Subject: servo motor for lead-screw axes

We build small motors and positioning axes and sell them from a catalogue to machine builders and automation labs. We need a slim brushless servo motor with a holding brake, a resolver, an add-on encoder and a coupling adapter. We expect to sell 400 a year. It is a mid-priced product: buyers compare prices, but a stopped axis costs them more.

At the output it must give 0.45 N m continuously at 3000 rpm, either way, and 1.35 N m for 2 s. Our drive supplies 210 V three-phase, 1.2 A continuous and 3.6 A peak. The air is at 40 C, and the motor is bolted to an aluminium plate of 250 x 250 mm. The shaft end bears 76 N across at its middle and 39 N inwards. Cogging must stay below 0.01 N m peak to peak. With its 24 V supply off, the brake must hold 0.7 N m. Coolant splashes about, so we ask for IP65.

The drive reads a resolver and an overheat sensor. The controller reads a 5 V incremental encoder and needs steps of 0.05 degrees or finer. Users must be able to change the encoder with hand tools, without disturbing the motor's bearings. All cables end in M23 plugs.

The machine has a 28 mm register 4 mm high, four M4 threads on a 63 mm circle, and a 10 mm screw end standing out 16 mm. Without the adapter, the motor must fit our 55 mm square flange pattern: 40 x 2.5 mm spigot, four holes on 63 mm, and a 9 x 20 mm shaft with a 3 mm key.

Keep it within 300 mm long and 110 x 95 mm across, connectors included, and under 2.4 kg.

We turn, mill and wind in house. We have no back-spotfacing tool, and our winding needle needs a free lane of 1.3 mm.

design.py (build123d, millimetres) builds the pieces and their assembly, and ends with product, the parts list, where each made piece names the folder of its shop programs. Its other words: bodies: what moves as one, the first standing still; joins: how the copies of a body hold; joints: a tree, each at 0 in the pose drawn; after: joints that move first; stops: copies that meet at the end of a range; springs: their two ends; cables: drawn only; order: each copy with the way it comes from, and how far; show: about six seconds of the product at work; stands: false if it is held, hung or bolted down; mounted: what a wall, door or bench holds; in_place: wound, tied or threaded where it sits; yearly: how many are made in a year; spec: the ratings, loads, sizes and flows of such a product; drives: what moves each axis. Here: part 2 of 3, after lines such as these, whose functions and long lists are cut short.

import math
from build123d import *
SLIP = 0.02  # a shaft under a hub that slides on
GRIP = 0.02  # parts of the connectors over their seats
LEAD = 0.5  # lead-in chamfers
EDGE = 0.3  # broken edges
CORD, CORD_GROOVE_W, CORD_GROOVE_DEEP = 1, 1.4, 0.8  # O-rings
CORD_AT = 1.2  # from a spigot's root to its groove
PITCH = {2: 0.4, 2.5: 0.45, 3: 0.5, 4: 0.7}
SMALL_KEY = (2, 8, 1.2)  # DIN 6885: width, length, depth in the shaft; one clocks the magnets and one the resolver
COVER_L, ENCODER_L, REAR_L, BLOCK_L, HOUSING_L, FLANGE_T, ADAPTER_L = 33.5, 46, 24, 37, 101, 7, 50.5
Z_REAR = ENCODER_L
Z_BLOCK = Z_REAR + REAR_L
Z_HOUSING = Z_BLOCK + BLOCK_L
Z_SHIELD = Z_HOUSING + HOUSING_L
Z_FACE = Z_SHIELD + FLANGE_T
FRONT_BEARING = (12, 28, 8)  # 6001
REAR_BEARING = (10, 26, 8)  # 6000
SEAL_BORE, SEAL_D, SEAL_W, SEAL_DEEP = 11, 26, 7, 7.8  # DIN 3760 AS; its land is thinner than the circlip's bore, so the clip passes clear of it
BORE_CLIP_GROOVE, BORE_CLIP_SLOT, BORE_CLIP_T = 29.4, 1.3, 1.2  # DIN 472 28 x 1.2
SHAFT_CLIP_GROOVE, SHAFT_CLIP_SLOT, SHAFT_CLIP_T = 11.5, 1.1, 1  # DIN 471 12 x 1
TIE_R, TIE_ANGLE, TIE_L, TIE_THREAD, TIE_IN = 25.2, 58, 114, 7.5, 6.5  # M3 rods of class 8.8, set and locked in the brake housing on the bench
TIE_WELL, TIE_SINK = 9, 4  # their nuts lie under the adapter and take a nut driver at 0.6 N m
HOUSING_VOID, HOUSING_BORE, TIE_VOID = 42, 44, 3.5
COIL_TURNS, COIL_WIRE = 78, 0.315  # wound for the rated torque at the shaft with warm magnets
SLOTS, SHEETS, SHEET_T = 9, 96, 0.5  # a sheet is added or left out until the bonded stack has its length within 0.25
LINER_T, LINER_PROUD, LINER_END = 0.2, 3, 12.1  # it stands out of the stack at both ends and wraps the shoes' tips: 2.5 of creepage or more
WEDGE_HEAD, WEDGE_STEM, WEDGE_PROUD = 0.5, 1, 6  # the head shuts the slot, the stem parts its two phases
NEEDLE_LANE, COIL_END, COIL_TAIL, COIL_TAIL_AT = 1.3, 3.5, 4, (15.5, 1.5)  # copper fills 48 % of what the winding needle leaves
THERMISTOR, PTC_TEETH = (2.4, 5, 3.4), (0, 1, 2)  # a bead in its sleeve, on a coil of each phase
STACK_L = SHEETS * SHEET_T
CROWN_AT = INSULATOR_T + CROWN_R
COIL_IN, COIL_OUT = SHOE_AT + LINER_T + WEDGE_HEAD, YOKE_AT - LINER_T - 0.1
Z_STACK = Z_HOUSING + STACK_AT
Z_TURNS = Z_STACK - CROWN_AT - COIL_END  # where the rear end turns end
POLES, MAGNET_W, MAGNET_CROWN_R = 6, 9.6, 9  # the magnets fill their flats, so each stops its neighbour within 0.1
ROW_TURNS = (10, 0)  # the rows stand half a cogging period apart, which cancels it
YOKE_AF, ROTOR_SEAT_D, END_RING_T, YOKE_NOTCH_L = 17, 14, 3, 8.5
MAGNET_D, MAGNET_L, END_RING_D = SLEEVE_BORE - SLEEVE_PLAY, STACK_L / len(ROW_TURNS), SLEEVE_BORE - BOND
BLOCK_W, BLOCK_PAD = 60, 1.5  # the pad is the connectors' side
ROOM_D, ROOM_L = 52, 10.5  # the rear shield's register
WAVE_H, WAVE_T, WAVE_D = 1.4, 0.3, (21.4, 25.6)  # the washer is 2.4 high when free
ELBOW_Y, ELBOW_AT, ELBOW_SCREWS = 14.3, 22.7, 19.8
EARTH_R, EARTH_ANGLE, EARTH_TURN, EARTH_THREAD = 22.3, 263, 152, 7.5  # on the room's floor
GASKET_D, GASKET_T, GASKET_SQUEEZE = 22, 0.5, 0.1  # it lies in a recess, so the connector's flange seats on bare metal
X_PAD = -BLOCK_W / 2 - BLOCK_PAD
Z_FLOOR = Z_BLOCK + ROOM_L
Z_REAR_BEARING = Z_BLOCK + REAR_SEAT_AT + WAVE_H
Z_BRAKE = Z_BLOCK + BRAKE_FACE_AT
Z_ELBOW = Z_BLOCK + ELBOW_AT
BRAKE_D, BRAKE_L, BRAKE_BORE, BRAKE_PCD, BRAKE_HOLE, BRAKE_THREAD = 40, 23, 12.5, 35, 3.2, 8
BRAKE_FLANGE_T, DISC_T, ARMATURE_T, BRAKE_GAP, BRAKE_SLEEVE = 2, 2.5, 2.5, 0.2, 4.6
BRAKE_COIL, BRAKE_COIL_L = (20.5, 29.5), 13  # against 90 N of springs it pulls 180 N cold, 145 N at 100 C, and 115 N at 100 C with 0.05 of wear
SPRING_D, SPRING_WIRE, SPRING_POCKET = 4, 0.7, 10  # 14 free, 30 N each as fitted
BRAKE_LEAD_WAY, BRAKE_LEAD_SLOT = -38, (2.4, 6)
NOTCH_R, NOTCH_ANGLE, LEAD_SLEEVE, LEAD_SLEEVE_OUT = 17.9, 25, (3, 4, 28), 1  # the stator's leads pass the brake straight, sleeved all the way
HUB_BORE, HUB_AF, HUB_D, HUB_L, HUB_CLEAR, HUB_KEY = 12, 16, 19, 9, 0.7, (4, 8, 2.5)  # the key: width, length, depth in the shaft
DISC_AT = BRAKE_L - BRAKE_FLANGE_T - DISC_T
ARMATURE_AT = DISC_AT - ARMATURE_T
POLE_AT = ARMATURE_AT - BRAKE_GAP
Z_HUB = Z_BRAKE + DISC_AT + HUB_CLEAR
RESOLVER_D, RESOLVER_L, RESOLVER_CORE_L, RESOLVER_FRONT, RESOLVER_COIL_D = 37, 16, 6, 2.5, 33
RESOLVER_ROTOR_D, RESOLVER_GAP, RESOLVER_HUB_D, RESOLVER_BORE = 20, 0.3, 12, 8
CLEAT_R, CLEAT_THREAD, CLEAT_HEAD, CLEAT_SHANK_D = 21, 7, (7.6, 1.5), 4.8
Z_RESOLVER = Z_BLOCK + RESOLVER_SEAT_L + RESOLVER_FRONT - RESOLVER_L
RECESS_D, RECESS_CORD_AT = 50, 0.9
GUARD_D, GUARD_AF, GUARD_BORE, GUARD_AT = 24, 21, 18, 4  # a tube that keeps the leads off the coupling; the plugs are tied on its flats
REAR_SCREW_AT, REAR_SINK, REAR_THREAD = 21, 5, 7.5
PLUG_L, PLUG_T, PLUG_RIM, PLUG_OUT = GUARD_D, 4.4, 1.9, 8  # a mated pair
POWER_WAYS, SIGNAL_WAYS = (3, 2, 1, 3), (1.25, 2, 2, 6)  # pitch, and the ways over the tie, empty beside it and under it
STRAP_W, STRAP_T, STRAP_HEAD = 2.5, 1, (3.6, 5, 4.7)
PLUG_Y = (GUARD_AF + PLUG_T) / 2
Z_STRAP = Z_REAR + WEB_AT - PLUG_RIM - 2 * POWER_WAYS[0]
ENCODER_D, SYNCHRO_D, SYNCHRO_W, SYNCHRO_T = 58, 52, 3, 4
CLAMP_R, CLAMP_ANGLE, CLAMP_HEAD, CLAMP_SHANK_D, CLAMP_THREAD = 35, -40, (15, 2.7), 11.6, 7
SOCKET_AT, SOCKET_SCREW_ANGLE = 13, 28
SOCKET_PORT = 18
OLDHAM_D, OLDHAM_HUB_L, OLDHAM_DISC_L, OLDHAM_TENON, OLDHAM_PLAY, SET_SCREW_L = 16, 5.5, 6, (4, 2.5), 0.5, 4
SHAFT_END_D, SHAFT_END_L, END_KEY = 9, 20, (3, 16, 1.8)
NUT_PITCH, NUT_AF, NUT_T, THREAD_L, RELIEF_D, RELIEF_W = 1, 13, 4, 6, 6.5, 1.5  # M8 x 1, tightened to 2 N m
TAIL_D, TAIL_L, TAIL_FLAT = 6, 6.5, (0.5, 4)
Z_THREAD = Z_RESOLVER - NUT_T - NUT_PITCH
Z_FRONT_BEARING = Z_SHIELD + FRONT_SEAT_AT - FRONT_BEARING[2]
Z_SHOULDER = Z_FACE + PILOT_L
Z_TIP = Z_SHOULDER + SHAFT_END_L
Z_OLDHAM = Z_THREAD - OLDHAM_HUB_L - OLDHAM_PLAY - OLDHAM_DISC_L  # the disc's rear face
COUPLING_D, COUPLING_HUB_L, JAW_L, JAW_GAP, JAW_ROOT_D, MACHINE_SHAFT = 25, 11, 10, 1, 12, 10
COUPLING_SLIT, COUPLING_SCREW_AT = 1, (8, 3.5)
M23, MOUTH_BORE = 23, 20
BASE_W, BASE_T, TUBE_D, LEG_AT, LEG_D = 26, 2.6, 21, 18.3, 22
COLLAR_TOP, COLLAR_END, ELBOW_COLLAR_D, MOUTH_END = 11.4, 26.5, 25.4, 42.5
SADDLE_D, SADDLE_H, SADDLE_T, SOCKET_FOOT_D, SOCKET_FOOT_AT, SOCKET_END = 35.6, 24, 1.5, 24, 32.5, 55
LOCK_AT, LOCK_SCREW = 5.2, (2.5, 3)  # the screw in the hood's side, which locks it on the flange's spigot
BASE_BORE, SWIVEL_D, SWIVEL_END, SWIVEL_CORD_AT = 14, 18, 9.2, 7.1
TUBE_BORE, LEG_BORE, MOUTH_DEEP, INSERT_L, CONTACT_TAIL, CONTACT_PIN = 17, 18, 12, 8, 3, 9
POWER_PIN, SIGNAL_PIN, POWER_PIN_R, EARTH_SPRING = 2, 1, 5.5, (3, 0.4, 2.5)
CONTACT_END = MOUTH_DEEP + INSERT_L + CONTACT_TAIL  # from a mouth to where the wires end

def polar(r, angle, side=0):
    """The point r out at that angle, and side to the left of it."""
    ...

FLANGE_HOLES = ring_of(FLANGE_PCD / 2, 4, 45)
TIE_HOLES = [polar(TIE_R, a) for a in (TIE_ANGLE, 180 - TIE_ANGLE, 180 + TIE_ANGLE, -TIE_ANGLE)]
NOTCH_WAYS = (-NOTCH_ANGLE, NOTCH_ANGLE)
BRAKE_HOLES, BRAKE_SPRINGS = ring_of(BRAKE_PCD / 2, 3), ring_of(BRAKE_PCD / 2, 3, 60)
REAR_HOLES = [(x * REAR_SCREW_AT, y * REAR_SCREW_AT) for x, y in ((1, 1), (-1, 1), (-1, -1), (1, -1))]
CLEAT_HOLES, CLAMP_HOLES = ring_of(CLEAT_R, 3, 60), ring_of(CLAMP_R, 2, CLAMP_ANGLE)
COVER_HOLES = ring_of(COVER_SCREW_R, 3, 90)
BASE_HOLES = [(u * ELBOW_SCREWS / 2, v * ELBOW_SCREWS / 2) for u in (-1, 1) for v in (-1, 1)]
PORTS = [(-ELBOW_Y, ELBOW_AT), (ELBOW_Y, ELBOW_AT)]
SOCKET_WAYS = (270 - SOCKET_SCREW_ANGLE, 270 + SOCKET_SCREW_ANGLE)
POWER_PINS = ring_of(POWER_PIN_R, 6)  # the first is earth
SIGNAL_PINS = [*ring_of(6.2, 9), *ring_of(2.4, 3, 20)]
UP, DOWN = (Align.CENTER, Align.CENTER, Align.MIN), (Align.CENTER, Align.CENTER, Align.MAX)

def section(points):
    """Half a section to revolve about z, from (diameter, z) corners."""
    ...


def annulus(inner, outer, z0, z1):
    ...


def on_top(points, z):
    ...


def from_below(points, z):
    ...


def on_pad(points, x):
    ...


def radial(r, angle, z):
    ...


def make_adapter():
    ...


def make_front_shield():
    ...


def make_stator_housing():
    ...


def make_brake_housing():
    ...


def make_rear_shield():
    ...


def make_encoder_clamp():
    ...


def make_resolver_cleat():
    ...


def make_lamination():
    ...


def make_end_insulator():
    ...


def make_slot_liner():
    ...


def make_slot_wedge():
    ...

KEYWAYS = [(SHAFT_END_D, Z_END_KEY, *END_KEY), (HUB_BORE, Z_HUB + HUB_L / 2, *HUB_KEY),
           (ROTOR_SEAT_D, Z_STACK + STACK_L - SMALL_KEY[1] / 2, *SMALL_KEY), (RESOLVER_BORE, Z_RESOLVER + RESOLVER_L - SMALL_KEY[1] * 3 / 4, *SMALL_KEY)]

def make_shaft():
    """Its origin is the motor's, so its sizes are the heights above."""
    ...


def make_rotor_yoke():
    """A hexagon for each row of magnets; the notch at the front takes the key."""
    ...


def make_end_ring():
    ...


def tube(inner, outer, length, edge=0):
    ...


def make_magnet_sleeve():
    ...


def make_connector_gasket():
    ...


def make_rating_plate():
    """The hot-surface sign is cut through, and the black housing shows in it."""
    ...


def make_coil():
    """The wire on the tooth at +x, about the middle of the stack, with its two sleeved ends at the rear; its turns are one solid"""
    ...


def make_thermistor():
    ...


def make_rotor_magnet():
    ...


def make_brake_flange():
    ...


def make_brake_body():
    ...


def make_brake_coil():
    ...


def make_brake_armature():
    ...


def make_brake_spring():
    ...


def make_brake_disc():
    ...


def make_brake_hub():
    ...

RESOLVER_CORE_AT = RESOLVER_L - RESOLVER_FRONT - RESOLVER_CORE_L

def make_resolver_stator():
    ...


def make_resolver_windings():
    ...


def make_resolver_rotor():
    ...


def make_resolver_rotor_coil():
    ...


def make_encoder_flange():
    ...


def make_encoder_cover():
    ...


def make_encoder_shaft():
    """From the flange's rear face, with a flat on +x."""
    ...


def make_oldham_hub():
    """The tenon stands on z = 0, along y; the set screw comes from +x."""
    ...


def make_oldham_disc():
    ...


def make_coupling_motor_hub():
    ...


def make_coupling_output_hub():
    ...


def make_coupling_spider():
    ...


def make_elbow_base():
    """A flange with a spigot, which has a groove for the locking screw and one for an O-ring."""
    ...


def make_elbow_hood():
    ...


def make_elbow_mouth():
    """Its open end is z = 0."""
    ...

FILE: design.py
def saddle(r0, r1):
    """A flange that lies on the encoder's cover at -y."""
    with BuildPart() as flange:
        with BuildSketch(Plane.XZ):
            Circle(SADDLE_D / 2)
            Rectangle(SADDLE_D, SADDLE_H, mode=Mode.INTERSECT)
            Circle(SOCKET_PORT / 2, mode=Mode.SUBTRACT)
        extrude(amount=ENCODER_D)
        revolve(annulus(2 * r0, 2 * r1, -SADDLE_H, SADDLE_H), Axis.Z, mode=Mode.INTERSECT)
        with Locations(*[radial(0, way, 0) for way in SOCKET_WAYS]):
            Cylinder(1.1, ENCODER_D, align=UP, mode=Mode.SUBTRACT)
    return flange.part


SADDLE_R = ENCODER_D / 2 + GASKET_T - GASKET_SQUEEZE


def make_socket_gasket():
    return saddle(SADDLE_R - GASKET_T, SADDLE_R)


def make_socket_shell():
    with BuildPart() as barrel:
        Cylinder(SOCKET_FOOT_D / 2, SOCKET_FOOT_AT, align=UP)
        Cylinder(M23 / 2, SOCKET_END, align=UP)
        chamfer(barrel.edges().group_by(Axis.Z)[-1], LEAD)
        for z, width in ((SOCKET_FOOT_AT, 5), (SOCKET_FOOT_AT + 9, 1.2), (SOCKET_FOOT_AT + 14, 1.2)):
            revolve(annulus(M23 - 1.4, M23, z, z + width), Axis.Z, mode=Mode.SUBTRACT)
        revolve(annulus(0, MOUTH_BORE, SOCKET_END - MOUTH_DEEP - INSERT_L, SOCKET_END), Axis.Z, mode=Mode.SUBTRACT)
        with BuildSketch(Plane.XY.offset(SOCKET_END - MOUTH_DEEP)):
            with PolarLocations(MOUTH_BORE / 2, 12, start_angle=15):
                Rectangle(1.2, 2.4)  # keying splines
        extrude(amount=MOUTH_DEEP - 1)
        Hole(SOCKET_PORT / 2)
    with BuildPart() as shell:
        with Locations(radial(0, 270, 0)):
            add(barrel.part)
        Cylinder(SADDLE_R + SADDLE_T / 2, 2 * SADDLE_D, mode=Mode.SUBTRACT)
        add(saddle(SADDLE_R, SADDLE_R + SADDLE_T))
        with Locations(*[radial(SADDLE_R + SADDLE_T, way, 0) for way in SOCKET_WAYS]):
            Cone(0, HEADS["ISO10642"][2][0] / 2, HEADS["ISO10642"][2][0] / 2, align=DOWN, mode=Mode.SUBTRACT)
    return shell.part


def contact_insert(pins, d):
    with BuildPart() as insert:
        Cylinder((MOUTH_BORE + GRIP) / 2, INSERT_L, align=UP)
        with Locations(*pins):
            Hole((d + 0.8) / 2)
    return insert.part


def contact(d):
    """The pin points to -z from the insert's face; the crimp barrel stands out behind the insert."""
    with BuildPart() as pin:
        Cylinder(d / 2, CONTACT_PIN, align=DOWN)
        fillet(pin.edges().group_by(Axis.Z)[0], 0.4 * d)
        Cylinder((d + 0.8 + GRIP) / 2, INSERT_L + CONTACT_TAIL, align=UP)
    return pin.part


def make_earth_spring():
    """It stands on the insert's back, pressed on the earth contact, and bears on the hood's bare bore."""
    wide, thick, leg = EARTH_SPRING
    with BuildPart() as strip:
        revolve(annulus(LEG_BORE - 2 * thick, LEG_BORE + GRIP, thick, leg), Axis.Z)
        Cylinder((LEG_BORE + GRIP) / 2, thick, align=UP)
        Box(LEG_BORE, wide, leg, align=(Align.MIN, Align.CENTER, Align.MIN), mode=Mode.INTERSECT)
        Box(POWER_PIN_R, wide, leg, align=(Align.MIN, Align.CENTER, Align.MIN), mode=Mode.SUBTRACT)
        with Locations(POWER_PINS[0]):
            Cylinder(POWER_PIN, thick, align=UP)
            Hole((POWER_PIN + 0.8) / 2)
    return strip.part


# ================================================================ the leads' plugs: a pair lies along x, its ways one above the other about the tie at z = 0
def way_heights(pitch, over, empty, under):
    """Of the wired ways, from the top down."""
    first = (empty + 1) / 2
    return [pitch * (first + k) for k in range(over)[::-1]] + [-pitch * (first + k) for k in range(under)]


def plug_block(ways, x0, x1, wall=0):
    top, *_, bottom = way_heights(*ways)
    with BuildPart() as block:
        with Locations(((x0 + x1) / 2, 0, (top + bottom) / 2)):
            Box(x1 - x0, PLUG_T - 2 * wall, top - bottom + 2 * (PLUG_RIM - wall))
    return block.part


def make_lead_socket(ways):
    mouth = PLUG_L / 2 - PLUG_OUT
    with BuildPart() as socket:
        add(plug_block(ways, -PLUG_L / 2, mouth))
        add(plug_block(ways, mouth - PLUG_OUT, mouth, 0.8), mode=Mode.SUBTRACT)
    return socket.part


def make_lead_plug(ways, side):
    mouth = PLUG_L / 2 - PLUG_OUT
    with BuildPart() as plug:
        add(plug_block(ways, mouth, PLUG_L / 2))
        add(plug_block(ways, mouth - PLUG_OUT, mouth, 0.8))
        with Locations((mouth, side * (PLUG_T + 1) / 2, -2 * STRAP_W)):
            Box(PLUG_OUT, 1, STRAP_W)  # the latch, which keys it
    return plug.part


def make_cable_tie():
    """Drawn closed round the guard tube and both plugs, its tail cut off."""
    long, wide = GUARD_D, GUARD_AF + 2 * PLUG_T
    with BuildPart() as tie:
        with BuildSketch():
            RectangleRounded(long + 2 * STRAP_T, wide + 2 * STRAP_T, STRAP_T)
            Rectangle(long, wide, mode=Mode.SUBTRACT)
        extrude(amount=STRAP_W / 2, both=True)
        with Locations((-long / 2, 0, 0)):
            Box(*STRAP_HEAD, align=(Align.MAX, Align.CENTER, Align.CENTER))
    return tie.part


# ================================================================ standard parts
HEADS = {  # head diameter, head height, socket or recess
    "ISO4762": {2.5: (4.5, 2.5, 2), 3: (5.5, 3, 2.5), 4: (7, 4, 3)},
    "ISO7045": {2.5: (5, 2.1, 2.8), 3: (5.6, 2.4, 3.2)},
    "ISO7380": {3: (5.7, 1.65, 2)},
    "ISO10642": {2: (4.48, 1.24, 1.3), 3: (6.72, 1.86, 2)},
    "ISO4026": {2.5: (2.5, 0, 1.3), 3: (3, 0, 1.5)},
}


def make_screw(kind, d, length):
    head, high, key = HEADS[kind][d]
    top, crown = {
        "ISO4762": (high, [(d, 0), (head, 0), (head, 0.9 * high), (head - 0.2 * high, high)]),
        "ISO7045": (high, [(d, 0), (head, 0), (head, 0.45 * high), (0.85 * head, 0.8 * high), (0.57 * head, high)]),
        "ISO7380": (high, [(d, 0), (head, 0), (head, 0.15 * high), (0.91 * head, 0.4 * high), (0.44 * head, high)]),
        "ISO10642": (0, [(d, -high), (head, 0)]),
        "ISO4026": (0, [(d, 0)]),
    }[kind]
    with BuildPart() as screw:
        revolve(section([(0, -length), (0.78 * d, -length), (d, 0.12 * d - length), *crown, (0, top)]), Axis.Z)
        with BuildSketch(Plane.XY.offset(top)):
            if kind == "ISO7045":
                Rectangle(key, 0.22 * key)
                Rectangle(0.22 * key, key)
            else:
                RegularPolygon(key / 2, 6, major_radius=False)
        extrude(amount=-0.42 * d, mode=Mode.SUBTRACT)
    return screw.part


def make_nut(d, flats, high):
    with BuildPart() as nut:
        with BuildSketch():
            RegularPolygon(flats / 2, 6, major_radius=False)
        extrude(amount=high)
        revolve(section([(d, 0), (0.98 * flats, 0), (1.2 * flats, 0.3 * high), (1.2 * flats, 0.7 * high), (0.98 * flats, high), (d, high)]), Axis.Z, mode=Mode.INTERSECT)
    return nut.part


def make_tie_rod():
    with BuildPart() as rod:
        Cylinder(3 / 2, TIE_L, align=DOWN)
        chamfer(rod.edges().filter_by(GeomType.CIRCLE), EDGE)
    return rod.part


def make_inner_ring(inner, outer, width):
    with BuildPart() as ring:
        add(tube(inner, inner + 0.32 * (outer - inner), width, EDGE))
        with Locations((0, 0, width / 2)):
            Torus((inner + outer) / 4, 0.14 * (outer - inner), mode=Mode.SUBTRACT)  # the raceway
    return ring.part


def make_outer_ring(inner, outer, width):
    """With the shields, and the balls as one ring"""
    with BuildPart() as ring:
        add(tube(inner + 0.35 * (outer - inner), outer, width, EDGE))
        with Locations((0, 0, width / 2)):
            Torus((inner + outer) / 4, 0.14 * (outer - inner) - SLIP)
    return ring.part


def make_o_ring(bore_d):
    with BuildPart() as ring:
        Torus((bore_d - CORD) / 2, CORD / 2)
    return ring.part


def make_key(width, length, deep):
    with BuildPart() as key:
        with BuildSketch():
            SlotOverall(length, width)
        extrude(amount=width)
        chamfer(key.edges().group_by(Axis.Z)[0] + key.edges().group_by(Axis.Z)[-1], 0.2)
    return key.part


def make_shaft_seal():
    """The closed side is z = 0; the open side, with the spring, faces the machine's oil and water."""
    d, h, w = SEAL_BORE - SLIP, SEAL_D - SEAL_BORE + SLIP, SEAL_W
    ring = [(0.93, 0), (1, 0.1), (1, 0.9), (0.93, 1), (0.76, 1), (0.72, 0.95), (0.72, 0.28)]
    lip = [(0.3, 0.28), (0.25, 0.42), (0.3, 0.56), (0.41, 0.66), (0.3, 0.76), (0.36, 0.8), (0.36, 0.88), (0.3, 0.95), (0.23, 0.95), (0, 0.72), (0.205, 0.28), (0.22, 0)]
    second_lip = [(0.25, 0.02), (0.25, 0.2), (0, 0.1), (0, 0.04)]  # grease is packed between the two
    with BuildPart() as seal:
        revolve(section([*[(d + a * h, b * w) for a, b in ring], *[(d + 2 * a * w, b * w) for a, b in lip]]), Axis.Z)
        revolve(section([(d + 2 * a * w, b * w) for a, b in second_lip]), Axis.Z)
    return seal.part


def make_wave_washer():
    wave = (WAVE_H - WAVE_T) / 2
    rims = [Edge.make_spline([(*polar(d / 2, a), wave + wave * math.cos(math.radians(3 * a))) for a in range(0, 360, 10)], periodic=True) for d in WAVE_D]
    with BuildPart() as washer:
        extrude(Face.make_surface_from_curves(*rims), amount=WAVE_T, dir=(0, 0, 1))
    return washer.part


def make_bore_circlip():
    outer, lug, back, hole, gap = BORE_CLIP_GROOVE / 2, 4.8, 2.9, 2, 5.4
    reach, across = outer - lug + hole, gap / 2 + hole
    turn = math.asin(across / reach)
    with BuildPart() as ring:
        with BuildSketch() as flat:
            Circle(outer + back)
            with Locations((0, -0.2 * back)):
                Circle(outer - 0.8 * back, mode=Mode.SUBTRACT)
            with Locations(Location((0, 0, 0), (0, 0, math.degrees(turn)))):
                with Locations((-gap / 4, -outer)):
                    Rectangle(2 * hole + gap / 2, 2 * lug)
            mirror(about=Plane.YZ)
            Circle(outer, mode=Mode.INTERSECT)
            Rectangle(gap, 2 * outer, align=(Align.CENTER, Align.MAX), mode=Mode.SUBTRACT)
            fillet(flat.vertices(), 0.2 * back)
            with Locations(*[(side * across, -reach * math.cos(turn)) for side in (-1, 1)]):
                Circle(hole / 2, mode=Mode.SUBTRACT)
        extrude(amount=BORE_CLIP_T)
    return ring.part


def make_shaft_circlip():
    inner, lug, back, hole, wide, gap = SHAFT_CLIP_GROOVE / 2, 3.3, 1.8, 1.7, 3.4, 3.3
    across = gap / 2 + wide / 2
    with BuildPart() as ring:
        with BuildSketch() as flat:
            with Locations((0, 0.2 * back)):
                Circle(inner + 0.8 * back)
            with Locations((-across, -0.6 * inner), (across, -0.6 * inner)):
                Rectangle(wide, inner + lug, align=(Align.CENTER, Align.MAX))
            Circle(inner + lug, mode=Mode.INTERSECT)
            Circle(inner, mode=Mode.SUBTRACT)
            Rectangle(gap, inner + 2 * lug, align=(Align.CENTER, Align.MAX), mode=Mode.SUBTRACT)
            fillet(flat.vertices(), 0.15 * back)
            with Locations(*[(side * across, -math.sqrt((inner + lug - hole) ** 2 - across**2)) for side in (-1, 1)]):
                Circle(hole / 2, mode=Mode.SUBTRACT)
        extrude(amount=SHAFT_CLIP_T)
    return ring.part


M3_WASHER, M4_WASHER = (3.2, 7, 0.5), (4.3, 9, 0.8)  # ISO 7089; the DIN 137 spring washer, pressed flat, has the same sizes
LUG_D, LUG_T, LUG_NECK, LUG_BARREL, LUG_SLEEVE = 5.7, 0.75, 5, (3.3, 4.8), (4.3, 10)


def make_earth_lug():
    with BuildPart() as lug:
        with BuildSketch():
            Circle(LUG_D / 2)
            Rectangle(LUG_NECK - 0.2, 0.85 * LUG_BARREL[0], align=(Align.MIN, Align.CENTER))
            Circle(M3_WASHER[0] / 2, mode=Mode.SUBTRACT)
        extrude(amount=LUG_T)
        with BuildSketch(Plane.YZ.offset(LUG_NECK - 0.8)):
            with Locations((0, LUG_BARREL[0] / 2)):
                Circle(LUG_BARREL[0] / 2)
                Circle(LUG_BARREL[0] / 2 - LUG_T, mode=Mode.SUBTRACT)
        extrude(amount=LUG_BARREL[1])
    return lug.part


def make_earth_lug_sleeve():
    with BuildPart() as sleeve:
        with BuildSketch(Plane.YZ.offset(LUG_NECK)):
            with Locations((0, LUG_BARREL[0] / 2)):
                Circle(LUG_SLEEVE[0] / 2)
                Circle(LUG_BARREL[0] / 2 + 0.03, mode=Mode.SUBTRACT)
        extrude(amount=LUG_SLEEVE[1])
    return sleeve.part


# ================================================================ where things stand
def at(z, turn=0):
    return Location((0, 0, z), (0, 0, turn))


def cord_at(root, way):
    return at(root + way * (CORD_AT + CORD_GROOVE_W / 2))


def key_at(d, z, width, length, deep):
    return Location((d / 2 - deep, 0, z), (0, 90, 0))


TEETH = [360 / SLOTS * k for k in range(SLOTS)]
POWER_ELBOW, SIGNAL_ELBOW = Location((X_PAD, -ELBOW_Y, Z_ELBOW)), Location((X_PAD, ELBOW_Y, Z_ELBOW))
SWIVEL_RING = Location((-SWIVEL_CORD_AT - CORD_GROOVE_W / 2, 0, 0), (0, 90, 0))
LOCK = Location((-LOCK_AT, CORD_GROOVE_DEEP - SWIVEL_D / 2 - LOCK_SCREW[1], 0), (90, 0, 0))
MOUTH = Location((-LEG_AT, 0, -MOUTH_END))
INSERT = at(MOUTH_DEEP)
SOCKET_MOUTH = Location((0, -SOCKET_END, SOCKET_AT), (-90, 0, 0))
FLIP = Rot(180, 0, 0)
EARTH = Location((*polar(EARTH_R, EARTH_ANGLE), Z_FLOOR), (0, 0, EARTH_TURN)) * FLIP
MOTOR_HUB = at(Z_TIP)
OUTPUT_HUB = at(Z_TIP + JAW_L + 2 * JAW_GAP, 180) * FLIP
HUB_SCREW = Location((-COUPLING_SCREW_AT[0], COUPLING_SCREW_AT[1], -COUPLING_HUB_L / 2), (-90, 0, 0))
OLDHAM_HUBS = [at(Z_THREAD - OLDHAM_HUB_L) * FLIP, at(Z_OLDHAM, 90)]  # on the motor's tail, on the encoder's shaft
SET_SCREW = radial(TAIL_D / 2 - TAIL_FLAT[0] + SET_SCREW_L, 0, -OLDHAM_HUB_L / 2)
Z_SLEEVE = Z_BRAKE + BRAKE_L + LEAD_SLEEVE_OUT - LEAD_SLEEVE[2]
NORTH, SOUTH = ([(Z_STACK + row * MAGNET_L, turn + 360 / POLES * (k + 0.5)) for row, turn in enumerate(ROW_TURNS) for k in range(first, POLES, 2)] for first in (0, 1))

if __name__ == "__main__":
    lamination, insulator, liner, wedge, coil, magnet, bead = make_lamination(), make_end_insulator(), make_slot_liner(), make_slot_wedge(), make_coil(), make_rotor_magnet(), make_thermistor()
    end_ring, clamp, cleat, spring, small_key, oldham_hub = make_end_ring(), make_encoder_clamp(), make_resolver_cleat(), make_brake_spring(), make_key(*SMALL_KEY), make_oldham_hub()
    base, hood, mouth, gasket = make_elbow_base(), make_elbow_hood(), make_elbow_mouth(), make_connector_gasket()
    signal_insert, power_pin, signal_pin = contact_insert(SIGNAL_PINS, SIGNAL_PIN), contact(POWER_PIN), contact(SIGNAL_PIN)
    housing_ring, rear_ring, swivel_ring = make_o_ring(HOUSING_BORE), make_o_ring(ROOM_D), make_o_ring(SWIVEL_D)
    lead_sleeve, washer, earth_washer = tube(*LEAD_SLEEVE), tube(*M4_WASHER), tube(*M3_WASHER)
    flange_screw, rear_screw, hub_screw = (make_screw("ISO4762", *size) for size in ((4, 14), (3, 25), (2.5, 10)))
    clamp_screw, small_screw, brake_screw = make_screw("ISO7045", 3, 12), make_screw("ISO7045", 2.5, 8), make_screw("ISO7380", 3, 30)
    cover_screw, socket_screw, tie_rod, tie_nut = make_screw("ISO10642", 3, 30), make_screw("ISO10642", 2, 5), make_tie_rod(), make_nut(3, 5.5, 2.4)
    set_screw, lock_screw = make_screw("ISO4026", 3, SET_SCREW_L), make_screw("ISO4026", *LOCK_SCREW)
    z_cleat, z_clamp = Z_RESOLVER + RESOLVER_CORE_AT, Z_REAR - SYNCHRO_T
    assembly = Compound(children=[
        at(Z_HOUSING) * make_stator_housing(),  # Stator housing-1
        at(Z_FACE) * make_adapter(),  # Adapter-1
        at(Z_SHIELD) * make_front_shield(),  # Front shield-1
        at(Z_BLOCK) * make_brake_housing(),  # Brake housing-1
        at(Z_REAR) * make_rear_shield(),  # Rear shield-1
        at(COVER_L) * make_encoder_flange(),  # Encoder flange-1
        at(0) * make_encoder_cover(),  # Encoder cover-1
        at(COVER_L, 90) * make_encoder_shaft(),  # Encoder shaft-1
        Location((-BLOCK_PAD / 2, -BLOCK_W / 2, Z_BLOCK + BLOCK_L / 2), (90, 0, 0)) * make_rating_plate(),  # Rating plate-1
        *[at(Z_STACK + k * SHEET_T) * lamination for k in range(SHEETS)],  # Lamination
        *[place * insulator for place in (at(Z_STACK) * FLIP, at(Z_STACK + STACK_L))],  # End insulator
        *[at(Z_STACK - LINER_PROUD, a + 180 / SLOTS) * liner for a in TEETH],  # Slot liner
        *[at(Z_STACK - WEDGE_PROUD, a + 180 / SLOTS) * wedge for a in TEETH],  # Slot wedge
        *[at(Z_STACK + STACK_L / 2, a) * coil for a in TEETH],  # Coil
        *[at(Z_STACK - CROWN_AT, TEETH[tooth]) * Pos(COIL_OUT, 0, 0) * bead for tooth in PTC_TEETH],  # Thermistor
        at(0) * make_shaft(),  # Shaft-1
        at(Z_STACK) * make_rotor_yoke(),  # Rotor yoke-1
        *[at(z) * end_ring for z in (Z_STACK + STACK_L, Z_STACK - END_RING_T)],  # End ring
        *[at(z, turn) * magnet for z, turn in NORTH],  # Rotor magnet north
        *[at(z, turn) * magnet for z, turn in SOUTH],  # Rotor magnet south
        at(Z_STACK - END_RING_T) * make_magnet_sleeve(),  # Magnet sleeve-1
        at(Z_FRONT_BEARING) * make_inner_ring(*FRONT_BEARING),  # Front bearing inner ring-1
        at(Z_FRONT_BEARING) * make_outer_ring(*FRONT_BEARING),  # Front bearing outer ring-1
        at(Z_REAR_BEARING) * make_inner_ring(*REAR_BEARING),  # Rear bearing inner ring-1
        at(Z_REAR_BEARING) * make_outer_ring(*REAR_BEARING),  # Rear bearing outer ring-1
        at(Z_FRONT_BEARING - BORE_CLIP_T) * make_bore_circlip(),  # Bore circlip-1
        at(Z_FRONT_BEARING + FRONT_BEARING[2]) * make_shaft_circlip(),  # Shaft circlip-1
        at(Z_REAR_BEARING - WAVE_H) * make_wave_washer(),  # Wave washer-1
        at(Z_SHOULDER - SEAL_DEEP) * make_shaft_seal(),  # Shaft seal-1
        *[place * housing_ring for place in (cord_at(Z_SHIELD, -1), cord_at(Z_HOUSING, 1))],  # Housing O-ring
        *[place * rear_ring for place in (cord_at(Z_BLOCK, 1), at(Z_REAR + RECESS_CORD_AT + CORD_GROOVE_W / 2))],  # Rear O-ring
        *[Pos(*polar(NOTCH_R, way), Z_SLEEVE) * lead_sleeve for way in NOTCH_WAYS],  # Lead sleeve
        key_at(*KEYWAYS[0]) * make_key(*END_KEY),  # Output key-1
        key_at(*KEYWAYS[1]) * make_key(*HUB_KEY),  # Brake key-1
        *[key_at(*keyway) * small_key for keyway in KEYWAYS[2:]],  # Small key
        at(Z_BRAKE) * make_brake_body(),  # Brake body-1
        at(Z_BRAKE + BRAKE_L - BRAKE_FLANGE_T) * make_brake_flange(),  # Brake flange-1
        at(Z_BRAKE + POLE_AT - BRAKE_COIL_L) * make_brake_coil(),  # Brake coil-1
        at(Z_BRAKE + ARMATURE_AT) * make_brake_armature(),  # Brake armature-1
        *[place * spring for place in on_top(BRAKE_SPRINGS, Z_BRAKE + POLE_AT - SPRING_POCKET)],  # Brake spring
        at(Z_BRAKE + DISC_AT) * make_brake_disc(),  # Brake disc-1
        at(Z_HUB) * make_brake_hub(),  # Brake hub-1
        at(Z_RESOLVER) * make_resolver_stator(),  # Resolver stator-1
        at(Z_RESOLVER) * make_resolver_windings(),  # Resolver windings-1
        at(Z_RESOLVER) * make_resolver_rotor(),  # Resolver rotor-1
        at(Z_RESOLVER + 2) * make_resolver_rotor_coil(),  # Resolver rotor coil-1
        at(Z_RESOLVER - NUT_T) * make_nut(RESOLVER_BORE, NUT_AF, NUT_T),  # Resolver nut-1
        *[place * cleat for place in on_top(CLEAT_HOLES, z_cleat)],  # Resolver cleat
        *[place * oldham_hub for place in OLDHAM_HUBS],  # Oldham hub
        at(Z_OLDHAM) * make_oldham_disc(),  # Oldham disc-1
        *[place * SET_SCREW * set_screw for place in OLDHAM_HUBS],  # Set screw
        Pos(0, -PLUG_Y, Z_STRAP) * make_lead_socket(POWER_WAYS),  # Power socket-1
        Pos(0, -PLUG_Y, Z_STRAP) * make_lead_plug(POWER_WAYS, -1),  # Power plug-1
        Pos(0, PLUG_Y, Z_STRAP) * make_lead_socket(SIGNAL_WAYS),  # Signal socket-1
        Pos(0, PLUG_Y, Z_STRAP) * make_lead_plug(SIGNAL_WAYS, 1),  # Signal plug-1
        at(Z_STRAP) * make_cable_tie(),  # Cable tie-1
        *[place * clamp for place in on_top(CLAMP_HOLES, z_clamp)],  # Encoder clamp
        at(SOCKET_AT) * make_socket_shell(),  # Encoder connector shell-1
        at(SOCKET_AT) * make_socket_gasket(),  # Encoder connector gasket-1
        SOCKET_MOUTH * INSERT * signal_insert,  # Encoder connector insert-1
        *[SOCKET_MOUTH * INSERT * Pos(x, y) * signal_pin for x, y in SIGNAL_PINS],  # Encoder contact
        *[place * gasket for place in on_pad([(y, Z_ELBOW) for y, z in PORTS], X_PAD)],  # Connector gasket
        *[place * SWIVEL_RING * swivel_ring for place in (POWER_ELBOW, SIGNAL_ELBOW)],  # Swivel O-ring
        *[place * LOCK * lock_screw for place in (POWER_ELBOW, SIGNAL_ELBOW)],  # Locking screw
        POWER_ELBOW * base,  # Power connector base-1
        POWER_ELBOW * hood,  # Power connector hood-1
        POWER_ELBOW * MOUTH * mouth,  # Power connector mouth-1
        POWER_ELBOW * MOUTH * INSERT * contact_insert(POWER_PINS, POWER_PIN),  # Power connector insert-1
        POWER_ELBOW * MOUTH * INSERT * at(INSERT_L) * make_earth_spring(),  # Power connector earth spring-1
        *[POWER_ELBOW * MOUTH * INSERT * Pos(x, y) * power_pin for x, y in POWER_PINS],  # Power contact
        SIGNAL_ELBOW * base,  # Resolver connector base-1
        SIGNAL_ELBOW * hood,  # Resolver connector hood-1
        SIGNAL_ELBOW * MOUTH * mouth,  # Resolver connector mouth-1
        SIGNAL_ELBOW * MOUTH * INSERT * signal_insert,  # Resolver connector insert-1
        *[SIGNAL_ELBOW * MOUTH * INSERT * Pos(x, y) * signal_pin for x, y in SIGNAL_PINS],  # Resolver contact
        EARTH * earth_washer,  # Earth washer-1
        EARTH * at(M3_WASHER[2]) * make_earth_lug(),  # Earth terminal-1
        EARTH * at(M3_WASHER[2]) * make_earth_lug_sleeve(),  # Earth terminal sleeve-1
        EARTH * at(M3_WASHER[2] + LUG_T) * earth_washer,  # Earth spring washer-1
        EARTH * at(2 * M3_WASHER[2] + LUG_T) * make_screw("ISO7045", 3, 8),  # Earth screw-1
        MOTOR_HUB * make_coupling_motor_hub(),  # Coupling motor hub-1
        at(Z_TIP + JAW_GAP) * make_coupling_spider(),  # Coupling spider-1
        OUTPUT_HUB * make_coupling_output_hub(),  # Coupling output hub-1
        *[place * HUB_SCREW * hub_screw for place in (MOTOR_HUB, OUTPUT_HUB)],  # Coupling screw
        *[place * washer for place in from_below(FLANGE_HOLES, Z_SHIELD)],  # Flange washer
        *[place * flange_screw for place in from_below(FLANGE_HOLES, Z_SHIELD - M4_WASHER[2])],  # Flange screw
        *[place * tie_rod for place in on_top(TIE_HOLES, Z_HOUSING - TIE_IN + TIE_L)],  # Tie rod
        *[place * tie_nut for place in on_top(TIE_HOLES, Z_FACE - TIE_SINK)],  # Tie nut
        *[place * brake_screw for place in on_top(BRAKE_HOLES, Z_BRAKE + BRAKE_L)],  # Brake screw
        *[place * rear_screw for place in from_below(REAR_HOLES, Z_REAR + REAR_SINK)],  # Rear screw
        *[place * small_screw for place in from_below(CLEAT_HOLES, z_cleat - CLEAT_HEAD[1])],  # Cleat screw
        *[place * clamp_screw for place in from_below(CLAMP_HOLES, z_clamp - CLAMP_HEAD[1])],  # Clamp screw
        *[place * cover_screw for place in from_below(COVER_HOLES, 0)],  # Cover screw
        *[radial(SADDLE_R + SADDLE_T, way, SOCKET_AT) * socket_screw for way in SOCKET_WAYS],  # Saddle screw
        *[place * small_screw for place in on_pad([(y + u, Z_ELBOW + v) for y, z in PORTS for u, v in BASE_HOLES], X_PAD - BASE_T)],  # Base screw
    ])


# ================================================================ wiring
def wire(d, colour, *corners):
    """A lead along straight runs between the corners, bent round each at 3.2 diameters."""
    points = [Vector(p) for p in corners]
    ways = [(b - a).normalized() for a, b in zip(points, points[1:])]
    through = [(points[0], ways[0])]
    for p, come, go in zip(points[1:], ways, ways[1:]):
        back = max(3.2 * d * math.tan(math.radians(come.get_angle(go)) / 2), 0.5)
        through += [(p - come * back, come), (p + go * back, go)]
    through.append((points[-1], ways[-1]))
    return {"d": d, "finish": f"{colour} plastic", "through": [["stator", [round(v, 2) for v in p], [round(v, 3) for v in way]] for p, way in through]}


def spot(r, angle, z, side=0):
    return (*polar(r, angle, side), z)


def tail(tooth, side, z):
    """On the start (side -1) or the finish of a coil."""
    return spot(COIL_TAIL_AT[0], TEETH[tooth % SLOTS], z, side * COIL_TAIL_AT[1])


def bead_lead(tooth, side, z):
    return spot(COIL_OUT + THERMISTOR[0] * 0.6, TEETH[tooth], z, side * SIGNAL_WIRE)


def from_contact(y, pin, z):
    """From a contact up the elbow's leg to the height at which the lead runs to the port."""
    return [(X_PAD - LEG_AT + pin[0], y + pin[1], height) for height in (Z_ELBOW - MOUTH_END + CONTACT_END, z)]


def to_plug(ways, d, k, end, side, top):
    """Down a well from that height, through the window and into the k-th way of a plug (end 1) or its socket; the leads lie one round the other."""
    x, z = PLUG_L / 2 + 3.25 * d + k * (d + 0.1), Z_STRAP + way_heights(*ways)[k]
    y = RISER_AT - RISER_SLOPE * x
    return [(end * x, side * y, top), (end * x, side * y, Z_RESOLVER), (end * x, side * PLUG_Y, z), (end * PLUG_L / 2, side * PLUG_Y, z)]


def down_sleeve(way, place, z):
    """From that height down through a sleeve, at a place in its bore."""
    return [spot(NOTCH_R + place[0], way, height, place[1]) for height in (z, Z_SLEEVE - 1)]


EARTH_WIRE, POWER_WIRE, LINK_WIRE, SIGNAL_WIRE = 1.3, 1.1, 1, 0.8  # 0.5 mm2; 0.25 mm2 for 3.6 A peak; the links and the brake's leads; AWG 28; all PTFE, 600 V
RISER_AT, RISER_SLOPE = 25.1, 0.82  # the line across a well on which the leads stand, clear of the resolver
LINK_R, STAR_R, PTC_R = 18.3, 12.8, 20.3  # radii at which the links run
Z_TAILS, Z_CLEAR = Z_TURNS - COIL_TAIL, Z_RESOLVER + RESOLVER_L
cables = []

# The winding: each phase's lead to the plug, its two links, and the star point
for k, (colour, tooth, place) in enumerate((("black", 8, 220), ("brown", 7, 340), ("grey", 9, 100))):
    round_tails = [spot(PTC_R, TEETH[tooth] + 20, Z_TAILS - 0.5)] if tooth == 7 else []
    cables.append(wire(POWER_WIRE, colour, tail(tooth, -1, Z_TAILS - 0.5), *round_tails, *down_sleeve(NOTCH_WAYS[0], polar(0.7, place), Z_TAILS - 0.5), *to_plug(POWER_WAYS, POWER_WIRE, 2 + k, 1, -1, Z_CLEAR)))
    for start in (tooth, tooth + 3):
        z = Z_TURNS - 0.8 - 1.2 * k
        cables.append(wire(LINK_WIRE, colour, tail(start, 1, z), *[spot(LINK_R, TEETH[start % SLOTS] + a, z) for a in (22, 60, 98)], tail(start + 3, -1, z)))
for start in (4, 5):
    z = Z_TURNS - start + 2.5
    cables.append(wire(LINK_WIRE, "white", tail(start, 1, z), spot(STAR_R, TEETH[start] + 25, z), tail(start + 1, 1, z)))
# The brake's coil
for k, colour in enumerate(("red", "blue")):
    side, z = 1.1 * (k - 0.5), Z_BRAKE + BRAKE_LEAD_SLOT[1] - LINK_WIRE
    corners = [spot(r, BRAKE_LEAD_WAY, height, side) for r, height in ((BRAKE_COIL[1] / 2, z), (NOTCH_R + 0.1, z), (NOTCH_R + 0.1, Z_SLEEVE))]
    cables.append(wire(LINK_WIRE, colour, *corners, *to_plug(POWER_WAYS, POWER_WIRE, k, 1, -1, Z_CLEAR)))
# The thermistor's three beads in series, and the resolver, whose leads hang free so that its stator turns 20 degrees either way
z_bead = Z_STACK - CROWN_AT - THERMISTOR[2]
for a, b in zip(PTC_TEETH, PTC_TEETH[1:]):
    z = z_bead - 2.7
    cables.append(wire(SIGNAL_WIRE, "violet", bead_lead(a, 1, z_bead), bead_lead(a, 1, z), spot(PTC_R, TEETH[a] + 180 / SLOTS, z), bead_lead(b, -1, z), bead_lead(b, -1, z_bead)))
for k, (tooth, side) in enumerate(((PTC_TEETH[-1], 1), (PTC_TEETH[0], -1))):
    z = Z_TAILS - 1
    cables.append(wire(SIGNAL_WIRE, "violet", bead_lead(tooth, side, z_bead), bead_lead(tooth, side, z), *down_sleeve(NOTCH_WAYS[1], (0, 0.5 * side), z), *to_plug(SIGNAL_WAYS, SIGNAL_WIRE, k, 1, 1, Z_CLEAR)))
RESOLVER_COLOURS = ("red", "white", "black", "orange", "yellow", "blue")
for k, colour in enumerate(RESOLVER_COLOURS):
    x, y, z = PLUG_L / 2 + 3.25 * SIGNAL_WIRE, 0.9 * (2.5 - k), Z_STRAP + way_heights(*SIGNAL_WAYS)[2 + k]
    cables.append(wire(SIGNAL_WIRE, colour, (x, y, Z_RESOLVER), (x, y, z), (x, PLUG_Y, z), (PLUG_L / 2, PLUG_Y, z)))
# The connectors' leads, crimped on the bench, to the two sockets and the earth screw
for k, (colour, pin) in enumerate((("red", 3), ("blue", 4), ("black", 2), ("brown", 5), ("grey", 1))):
    z = Z_ELBOW + 4.5 - 1.3 * k
    cables.append(wire(POWER_WIRE, colour, *from_contact(-ELBOW_Y, POWER_PINS[pin], z), *to_plug(POWER_WAYS, POWER_WIRE, k, -1, -1, z)))
for k, (colour, pin) in enumerate(zip(("violet", "violet", *RESOLVER_COLOURS), (4, 5, 10, 11, 9, 8, 1, 0))):
    z = Z_ELBOW + 4.5 - 0.9 * k
    cables.append(wire(SIGNAL_WIRE, colour, *from_contact(ELBOW_Y, SIGNAL_PINS[pin], z), *to_plug(SIGNAL_WAYS, SIGNAL_WIRE, k, -1, 1, z)))
turn, barrel = ((EARTH * Pos(x, 0, M3_WASHER[2] + LUG_BARREL[0] / 2)).position for x in (19.5, LUG_NECK + 2))
cables.append(wire(EARTH_WIRE, "green", *from_contact(-ELBOW_Y, POWER_PINS[0], Z_ELBOW - 3), (turn.X, turn.Y, Z_ELBOW - 3), tuple(turn), tuple(barrel)))


# ================================================================ the product
def copies(name, count, first=1):
    return [f"{name}-{k}" for k in range(first, first + count)]


def put(names, way=None, travel=None):
    step = {"put": [name if name[-1].isdigit() or name[0] == "@" else f"{name}-1" for name in names]}
    return step | {"from": [round(v, 4) for v in way], "travel": travel} if way else step


def made(folder, material, finish, **more):
    return {"folder": folder, "material": material, "finish": finish, **more}


def unit(name, material, finish, grams, **more):
    return {"bought": name, "material": material, "finish": finish, "grams": grams, **more}


ABOVE, BELOW, LEFT, RIGHT, FRONT, BACK = (0, 0, 1), (0, 0, -1), (-1, 0, 0), (1, 0, 0), (0, -1, 0), (0, 1, 0)
BRAKE = "spring-applied brake 0.8 N m, 24 V 8 W, 40 x 23, air gap 0.2, with counter plate and two lead notches"
RESOLVER = "frameless resolver size 15, 2 poles, 7 V 10 kHz, bore 8 keyed, zero at the keyway, 37 x 16"
ENCODER = "optical incremental encoder 58, synchro flange, shaft 6 x 10 on ball bearings, 2048 lines and index, RS-422, 5 V, 100 C, IP65, radial M23 with 12 pins"
COUPLING = "backlash-free jaw coupling 25 x 34, 5 N m, clamping hubs, bores 9 keyed and 10"
POWER = "angled M23 power connector hood for a swivel flange, 5 pins and earth bonded to the shell, 630 V 20 A"
SIGNAL = "angled M23 signal connector hood for a swivel flange, 12 pins, 160 V 7 A"
SWIVEL = "swivel flange 26 for an angled M23 hood, spigot 18, its seating face and spigot bare"
POWER_PAIR = "wire-to-wire plug and socket, keyed and latched, 6 ways at 3, 600 V 5 A, 125 C"
SIGNAL_PAIR = "wire-to-wire plug and socket, keyed and latched, 10 ways at 1.25, 125 V 1 A, 125 C"
MAGNET = "bread-loaf magnet NdFeB N42SH, 24 x 9.6 x 2.5, magnetised through its thickness, {} pole on the crown"
LUG = "crimp ring terminal M3, red, 0.5-1.5 mm2"
HUB_THREAD = [{"male": False, "d": 2.5, "pitch": PITCH[2.5], "from": [-COUPLING_SCREW_AT[0], -COUPLING_SLIT / 2, -COUPLING_HUB_L / 2], "to": [-COUPLING_SCREW_AT[0], -9, -COUPLING_HUB_L / 2]}]
LOCK_THREAD = [{"male": False, "d": LOCK_SCREW[0], "pitch": PITCH[LOCK_SCREW[0]], "from": [-LOCK_AT, -TUBE_D / 2, 0], "to": [-LOCK_AT, -SWIVEL_D / 2, 0]}]
OLDHAM_THREAD = [{"male": False, "d": 3, "pitch": PITCH[3], "from": [OLDHAM_D / 2, 0, -OLDHAM_HUB_L / 2], "to": [TAIL_D / 2, 0, -OLDHAM_HUB_L / 2]}]
BLACK, BRIGHT = "#25282c paint", "#c4bdb0 aluminium"
sheets, liners, wedges, coils, beads = copies("Lamination", SHEETS), copies("Slot liner", SLOTS), copies("Slot wedge", SLOTS), copies("Coil", SLOTS), copies("Thermistor", len(PTC_TEETH))
magnets = [*copies("Rotor magnet north", len(NORTH)), *copies("Rotor magnet south", len(SOUTH))]
brake = ["Brake body", "Brake flange", "Brake coil", "Brake armature", *copies("Brake spring", 3), "Brake disc"]
encoder = ["Encoder flange", "Encoder cover", "Encoder shaft", *copies("Cover screw", 3), "Encoder connector shell", "Encoder connector gasket", "Encoder connector insert",
           *copies("Encoder contact", len(SIGNAL_PINS)), *copies("Saddle screw", 2)]
coupling = ["Coupling motor hub-1", "Coupling spider-1", "Coupling output hub-1", *copies("Coupling screw", 2)]
plugs = ["Power socket-1", "Power plug-1", "Signal socket-1", "Signal plug-1"]
elbow = lambda name, pins: [f"{name} connector hood", f"{name} connector mouth", f"{name} connector insert", *copies(f"{name} contact", len(pins))]
z_armature = Z_BRAKE + ARMATURE_AT

product = {
    "name": "Brushless servo motor 0.45 N m with brake, resolver, encoder and coupling adapter",
    "yearly": 400,
    "pieces": {
        "Adapter": made("adapter", "aluminium A356", "#4a4c50 paint"),
        "Front shield": made("front_shield", "aluminium 6061-T6", "#34373b paint"),
        "Stator housing": made("stator_housing", "aluminium 6063-T6", BLACK),
        "Brake housing": made("brake_housing", "aluminium 6061-T6", BLACK),
        "Rear shield": made("rear_shield", "aluminium 6061-T6", BLACK),
        "Encoder clamp": made("encoder_clamp", "free-cutting steel 11SMnPb30", "#55565a steel"),
        "Resolver cleat": made("resolver_cleat", "free-cutting steel 11SMnPb30", "zinc steel"),
        "Rating plate": made("rating_plate", "aluminium 1050-H14", "#d9c3a9 aluminium"),
        "Lamination": made("lamination", "electrical steel M400-50A", "steel"),
        "End insulator": made("end_insulator", "PBT-GF30 V0", "white plastic"),
        "Slot liner": made("slot_liner", "PET", "white plastic"),
        "Slot wedge": made("slot_wedge", "PBT-GF30 V0", "brown plastic"),
        "Shaft": made("shaft", "alloy steel 42CrMo4", "steel",
                      threads=[{"male": True, "d": RESOLVER_BORE, "pitch": NUT_PITCH, "from": [0, 0, Z_THREAD], "to": [0, 0, Z_THREAD + THREAD_L]}]),
        "Rotor yoke": made("rotor_yoke", "free-cutting steel 11SMnPb30", "steel"),
        "End ring": made("end_ring", "brass C360", "brass"),
        "Magnet sleeve": made("magnet_sleeve", "stainless steel 304", "stainless steel"),
        "Connector gasket": made("connector_gasket", "rubber NBR", "black rubber"),
        "Coil": unit(f"enamelled copper winding wire {COIL_WIRE} mm, class F, {COIL_TURNS} turns", "copper", "copper", 7),
        "Thermistor": unit("triple PTC thermistor DIN 44082, 130 C, each bead in a shrink sleeve, 2.5 kV", "epoxy", "blue plastic", 0.1),
        "Rotor magnet north": unit(MAGNET.format("north"), "neodymium", "nickel", 3.5),
        "Rotor magnet south": unit(MAGNET.format("south"), "neodymium", "nickel", 3.5),
        "Front bearing inner ring": {"bought": "BEARING 6001"},
        "Front bearing outer ring": {"bought": "BEARING 6001"},
        "Rear bearing inner ring": {"bought": "BEARING 6000"},
        "Rear bearing outer ring": {"bought": "BEARING 6000"},
        "Bore circlip": unit("bore circlip DIN 472 28 x 1.2, groove 29.4 x 1.3", "spring steel", "blackened spring steel", 1.8, flexible=True),
        "Shaft circlip": unit("shaft circlip DIN 471 12 x 1, groove 11.5 x 1.1", "spring steel", "blackened spring steel", 0.5, flexible=True),
        "Wave washer": unit("wave spring washer for bearing 6000, 25.6 x 21.4 x 0.3, 40 N", "spring steel", "bright steel", 0.4, flexible=True),
        "Shaft seal": unit("rotary shaft seal 11 x 26 x 7, type AS, nbr", "rubber", "black rubber", 6),
        "Housing O-ring": {"bought": "ORING 42x1"},
        "Rear O-ring": {"bought": "ORING 50x1"},
        "Swivel O-ring": {"bought": "ORING 16x1"},
        "Lead sleeve": unit("acrylic-coated glass sleeving, class F, bore 3, wall 0.5, cut to 28", "glass fibre", "yellow plastic", 0.25),
        "Output key": unit("parallel key DIN6885 A 3 x 3 x 16, steel C45", "steel C45", "bright steel", 1.1),
        "Brake key": unit("parallel key DIN6885 A 4 x 4 x 8, steel C45", "steel C45", "bright steel", 0.9),
        "Small key": unit("parallel key DIN6885 A 2 x 2 x 8, steel C45", "steel C45", "bright steel", 0.25),
        "Brake body": unit(BRAKE, "mild steel S235", "zinc steel", 95),
        "Brake flange": unit(BRAKE, "mild steel S235", "grey steel", 12),
        "Brake coil": unit(BRAKE, "copper", "copper", 22),
        "Brake armature": unit(BRAKE, "mild steel S235", "grey steel", 20),
        "Brake spring": unit(BRAKE, "spring steel", "bright steel", 0.3),
        "Brake disc": unit(BRAKE, "friction lining", "brown plastic", 3),
        "Brake hub": unit("square hub 16 for the friction disc, bore 12 H7 keyed, 9 long", "steel C45", "blackened steel", 9),
        "Resolver stator": unit(RESOLVER, "laminated silicon steel", "steel", 28),
        "Resolver windings": unit(RESOLVER, "copper", "copper", 24),
        "Resolver rotor": unit(RESOLVER, "laminated silicon steel", "steel", 18),
        "Resolver rotor coil": unit(RESOLVER, "copper", "copper", 4),
        "Resolver nut": {"bought": "ISO4035 M8x1"},
        "Encoder flange": unit(ENCODER, "aluminium", BRIGHT, 80),
        "Encoder cover": unit(ENCODER, "aluminium", BRIGHT, 80),
        "Encoder shaft": unit(ENCODER, "stainless steel", "stainless steel", 5.5),
        "Cover screw": unit(ENCODER, "steel", "zinc steel", 1.8),
        "Saddle screw": unit(ENCODER, "steel", "zinc steel", 0.2),
        "Encoder connector shell": unit(ENCODER, "brass", "#b5ae9c nickel", 26),
        "Encoder connector gasket": unit(ENCODER, "rubber NBR", "black rubber", 0.3),
        "Encoder connector insert": unit(ENCODER, "PBT-GF30 V0", "black plastic", 3),
        "Encoder contact": unit(ENCODER, "brass", "gold", 0.2),
        "Oldham hub": unit("hub for a backlash-free Oldham coupling 16, bore 6, set screw M3", "aluminium", "aluminium", 2.8, threads=OLDHAM_THREAD),
        "Oldham disc": unit("torque disc for a backlash-free Oldham coupling 16, 0.7 N m, 120 C", "PEEK", "brown plastic", 1),
        "Power socket": unit(POWER_PAIR, "PA6 V0", "black plastic", 1.8),
        "Power plug": unit(POWER_PAIR, "PA6 V0", "black plastic", 1.4),
        "Signal socket": unit(SIGNAL_PAIR, "PA6 V0", "white plastic", 1),
        "Signal plug": unit(SIGNAL_PAIR, "PA6 V0", "white plastic", 0.8),
        "Cable tie": unit("cable tie 2.5 x 160, heat-stabilised nylon, 80 N, 125 C", "pa66", "natural white nylon", 0.45, flexible=True),
        "Power connector base": unit(SWIVEL, "zinc", "#2b2b2e paint", 12),
        "Power connector hood": unit(POWER, "zinc", "#2b2b2e paint", 42, threads=LOCK_THREAD),
        "Power connector mouth": unit(POWER, "brass", "#b4bcbe nickel", 12),
        "Power connector insert": unit(POWER, "PBT-GF30 V0", "black plastic", 3),
        "Power connector earth spring": unit(POWER, "phosphor bronze", "tin", 0.06, flexible=True),
        "Power contact": unit(POWER, "brass", "gold", 0.6),
        "Resolver connector base": unit(SWIVEL, "zinc", "#2b2b2e paint", 12),
        "Resolver connector hood": unit(SIGNAL, "zinc", "#2b2b2e paint", 42, threads=LOCK_THREAD),
        "Resolver connector mouth": unit(SIGNAL, "brass", "blackened steel", 12),
        "Resolver connector insert": unit(SIGNAL, "PBT-GF30 V0", "black plastic", 3),
        "Resolver contact": unit(SIGNAL, "brass", "gold", 0.2),
        "Earth washer": {"bought": "ISO7089 M3"},
        "Earth terminal": unit(LUG, "copper, tinned", "tin", 0.4),
        "Earth terminal sleeve": unit(LUG, "pvc", "red plastic", 0.1),
        "Earth spring washer": {"bought": "DIN137 M3"},
        "Earth screw": {"bought": "ISO7045 M3x8"},
        "Coupling motor hub": unit(COUPLING, "aluminium", "aluminium", 14, threads=HUB_THREAD),
        "Coupling spider": unit(COUPLING, "TPU", "red plastic", 3),
        "Coupling output hub": unit(COUPLING, "aluminium", "aluminium", 14, threads=HUB_THREAD),
        "Coupling screw": unit(COUPLING, "steel", "blackened steel", 0.5, threads=[{"male": True, "d": 2.5, "pitch": PITCH[2.5], "from": [0, 0, 0], "to": [0, 0, -10]}]),
        "Flange washer": {"bought": "ISO7089 M4", "finish": "zinc steel"},
        "Flange screw": {"bought": "ISO4762 M4x14", "finish": "zinc steel"},
        "Tie rod": {"bought": f"ROD M3x{TIE_L}"},
        "Tie nut": {"bought": "ISO4032 M3"},
        "Brake screw": {"bought": "ISO7380 M3x30"},
        "Rear screw": {"bought": "ISO4762 M3x25"},
        "Cleat screw": {"bought": "ISO7045 M2.5x8"},
        "Clamp screw": {"bought": "ISO7045 M3x12", "finish": "blackened steel"},
        "Locking screw": {"bought": "ISO4026 M2.5x3"},
        "Base screw": {"bought": "ISO7045 M2.5x8", "finish": "zinc steel"},
        "Set screw": {"bought": f"ISO4026 M3x{SET_SCREW_L}"},
    },
    "bodies": {
        "stator": ["Stator housing-1"],
        "rotor": ["Shaft-1", "Rotor yoke-1", *copies("End ring", 2), *magnets, "Magnet sleeve-1", "Front bearing inner ring-1", "Rear bearing inner ring-1", "Shaft circlip-1",
                  "Output key-1", "Brake key-1", *copies("Small key", 2), "Brake hub-1", "Brake disc-1", "Resolver rotor-1", "Resolver rotor coil-1", "Resolver nut-1",
                  *copies("Oldham hub", 2), "Oldham disc-1", *copies("Set screw", 2), "Encoder shaft-1", *coupling],
        "armature": ["Brake armature-1"],
    },
    "joins": [
        *[[a, b, "glue"] for a, b in zip(sheets, sheets[1:])],  # bonding varnish
        *[[sheet, "Stator housing-1", "press"] for sheet in sheets],  # shrunk in against the shoulder
        ["End insulator-1", sheets[0], "glue"], ["End insulator-2", sheets[-1], "glue"],
        *[[piece, coil, "glue"] for row in (liners, wedges) for piece, coil in zip(row, coils)],  # impregnating varnish
        *[[coil, "End insulator-1", "glue"] for coil in coils],
        *[[bead, coils[tooth], "glue"] for bead, tooth in zip(beads, PTC_TEETH)],
        *[[piece, "Shaft-1", "press"] for piece in ("Rotor yoke-1", "End ring-1", "End ring-2", "Brake hub-1", "Front bearing inner ring-1", "Rear bearing inner ring-1")],
        *[[magnet, "Rotor yoke-1", "glue"] for magnet in magnets],
        *[["Magnet sleeve-1", ring, "glue"] for ring in copies("End ring", 2)],
        ["Shaft seal-1", "Front shield-1", "press"],
        ["Coupling motor hub-1", "Shaft-1", "clamp"],
        *[["Cable tie-1", piece, "tie"] for piece in (*plugs, "Rear shield-1")],
        *[[f"{name} connector {a}-1", f"{name} connector {b}-1", "press"] for name in ("Power", "Resolver") for a, b in (("mouth", "hood"), ("insert", "mouth"))],
        ["Encoder connector insert-1", "Encoder connector shell-1", "press"], ["Power connector earth spring-1", "Power contact-1", "press"],
        *[[pin, f"{name} connector insert-1", "press"] for name, pins in (("Power", POWER_PINS), ("Resolver", SIGNAL_PINS), ("Encoder", SIGNAL_PINS)) for pin in copies(f"{name} contact", len(pins))],
        ["Rating plate-1", "Brake housing-1", "glue"],
        *[[sleeve, "Brake body-1", "glue"] for sleeve in copies("Lead sleeve", 2)],
        *[[rod, "Brake housing-1", "glue"] for rod in copies("Tie rod", 4)],  # strong threadlocker, so that the nut doesn't wind the rod on
        # The screws and the nuts, all but those in the earth path, take medium threadlocker; it comes undone with the tool and is not listed
    ],
    "joints": [
        {"name": "rotor", "type": "hinge", "on": "stator", "moves": "rotor", "at": [0, 0, Z_FRONT_BEARING + FRONT_BEARING[2] / 2], "axis": [0, 0, 1], "after": {"brake release": BRAKE_GAP}},
        {"name": "brake release", "type": "slide", "on": "stator", "moves": "armature", "at": [0, 0, z_armature], "axis": [0, 0, -1], "range": [0, BRAKE_GAP]},
    ],
    "stops": [{"joint": "brake release", "at": 0, "between": ["Brake armature-1", "Brake disc-1"]}, {"joint": "brake release", "at": BRAKE_GAP, "between": ["Brake armature-1", "Brake body-1"]}],
    "springs": [{"copy": name, "from": ["stator", [x, y, Z_BRAKE + POLE_AT - SPRING_POCKET]], "to": ["armature", [x, y, z_armature]]} for name, (x, y) in zip(copies("Brake spring", 3), BRAKE_SPRINGS)],
    # Warm, and bolted to the machine, the shaft gives 0.45 N m at 1.2 A, and 1.35 N m within 3.6 A for 2 s, which the drive limits. Direct drive, 3000 rpm.
    "drives": [{"joint": "rotor", "by": [sheets[SHEETS // 4], magnets[0]], "rated": 0.45, "peak": 1.35, "speed": 18000, "brake": True}],
    # The drive, its stop circuit and the controller stand in a cabinet; every lead but earth passes a keyed plug behind the encoder and ends at a connector.
    # 210 V three-phase, 1.2 A (3.6 A peak), from the drive: power pins 3, 6 and 2 to coils 9, 8 and 1, three coils a phase, star point at coils 5, 6 and 7.
    # Earth: power pin 1 to its own hood by a spring, and by a wire to the earth screw in the brake housing; both flanges seat on the housing's bare pad.
    # 24 V, 0.33 A, from the drive's brake output, which the stop button cuts together with the phases: power pins 4 and 5 to the brake coil.
    # 7 V 10 kHz, 50 mA, from the drive's resolver input: excitation, sine and cosine, a pair each; the thermistor's pair goes to its overheat input.
    # 5 V, 0.2 A, from the controller's encoder input: supply, 0 V, and A, B and index as RS-422 pairs, at the encoder's own connector.
    # The stator's leads and links are laced to the end turns before varnishing, which takes the pull off their joints; the lacing is left out
    "cables": cables,
    "order": [
        put(["Stator housing"]),
        {"group": "stator", "steps": [
            put(["End insulator-1"]), *[put([sheet], ABOVE, 5) for sheet in sheets], put(["End insulator-2"], ABOVE, 5), put(liners, ABOVE, 60),
            {"put": coils, "in_place": "wound"}, put(wedges, ABOVE, 65), put(beads, BELOW, 10)]},
        put(["@stator"], ABOVE, 85),  # a fixture turns the first tooth to the side opposite the connectors
        {"group": "rotor", "steps": [
            put(["Shaft"]), put(["End ring-1"], BELOW, 135), put(["Small key-1"], RIGHT, 10), put(["Rotor yoke"], BELOW, 135),
            *[put([magnet], (*polar(1, turn), 0), 10) for magnet, (z, turn) in zip(magnets, NORTH + SOUTH)],
            put(["End ring-2"], BELOW, 85), put(["Magnet sleeve"], BELOW, 135), put(["Brake key"], RIGHT, 10), put(["Brake hub"], BELOW, 75), put(["Small key-2"], RIGHT, 10)]},
        {"group": "front end", "steps": [
            put(["Front shield"]), put(["Housing O-ring-1"], BELOW, 20), put(["Front bearing inner ring", "Front bearing outer ring"], BELOW, 20), put(["Bore circlip"], BELOW, 10),
            put(["@rotor"], BELOW, 50), put(["Shaft circlip"], ABOVE, 40), put(["Shaft seal"], ABOVE, 35)]},
        put(["@front end"], ABOVE, 155),
        {"group": "brake housing", "steps": [
            put(["Brake housing"]), put(["Housing O-ring-2"], ABOVE, 10), put(["Wave washer"], ABOVE, 30), put(["Rear bearing inner ring", "Rear bearing outer ring"], ABOVE, 30),
            put(brake, ABOVE, 20), put(copies("Brake screw", 3), ABOVE, 35), put(copies("Lead sleeve", 2), ABOVE, 35), put(copies("Tie rod", 4), ABOVE, 30)]},
        # The rods guide the brake housing on. The stator's leads go down the sleeves, and then take their contacts and plugs.
        # The brake is released so that its disc finds the hub, and a tube through the open resolver seat presses on the bearing's inner ring.
        put(["@brake housing"], BELOW, 120),
        put(copies("Tie nut", 4), ABOVE, 30),
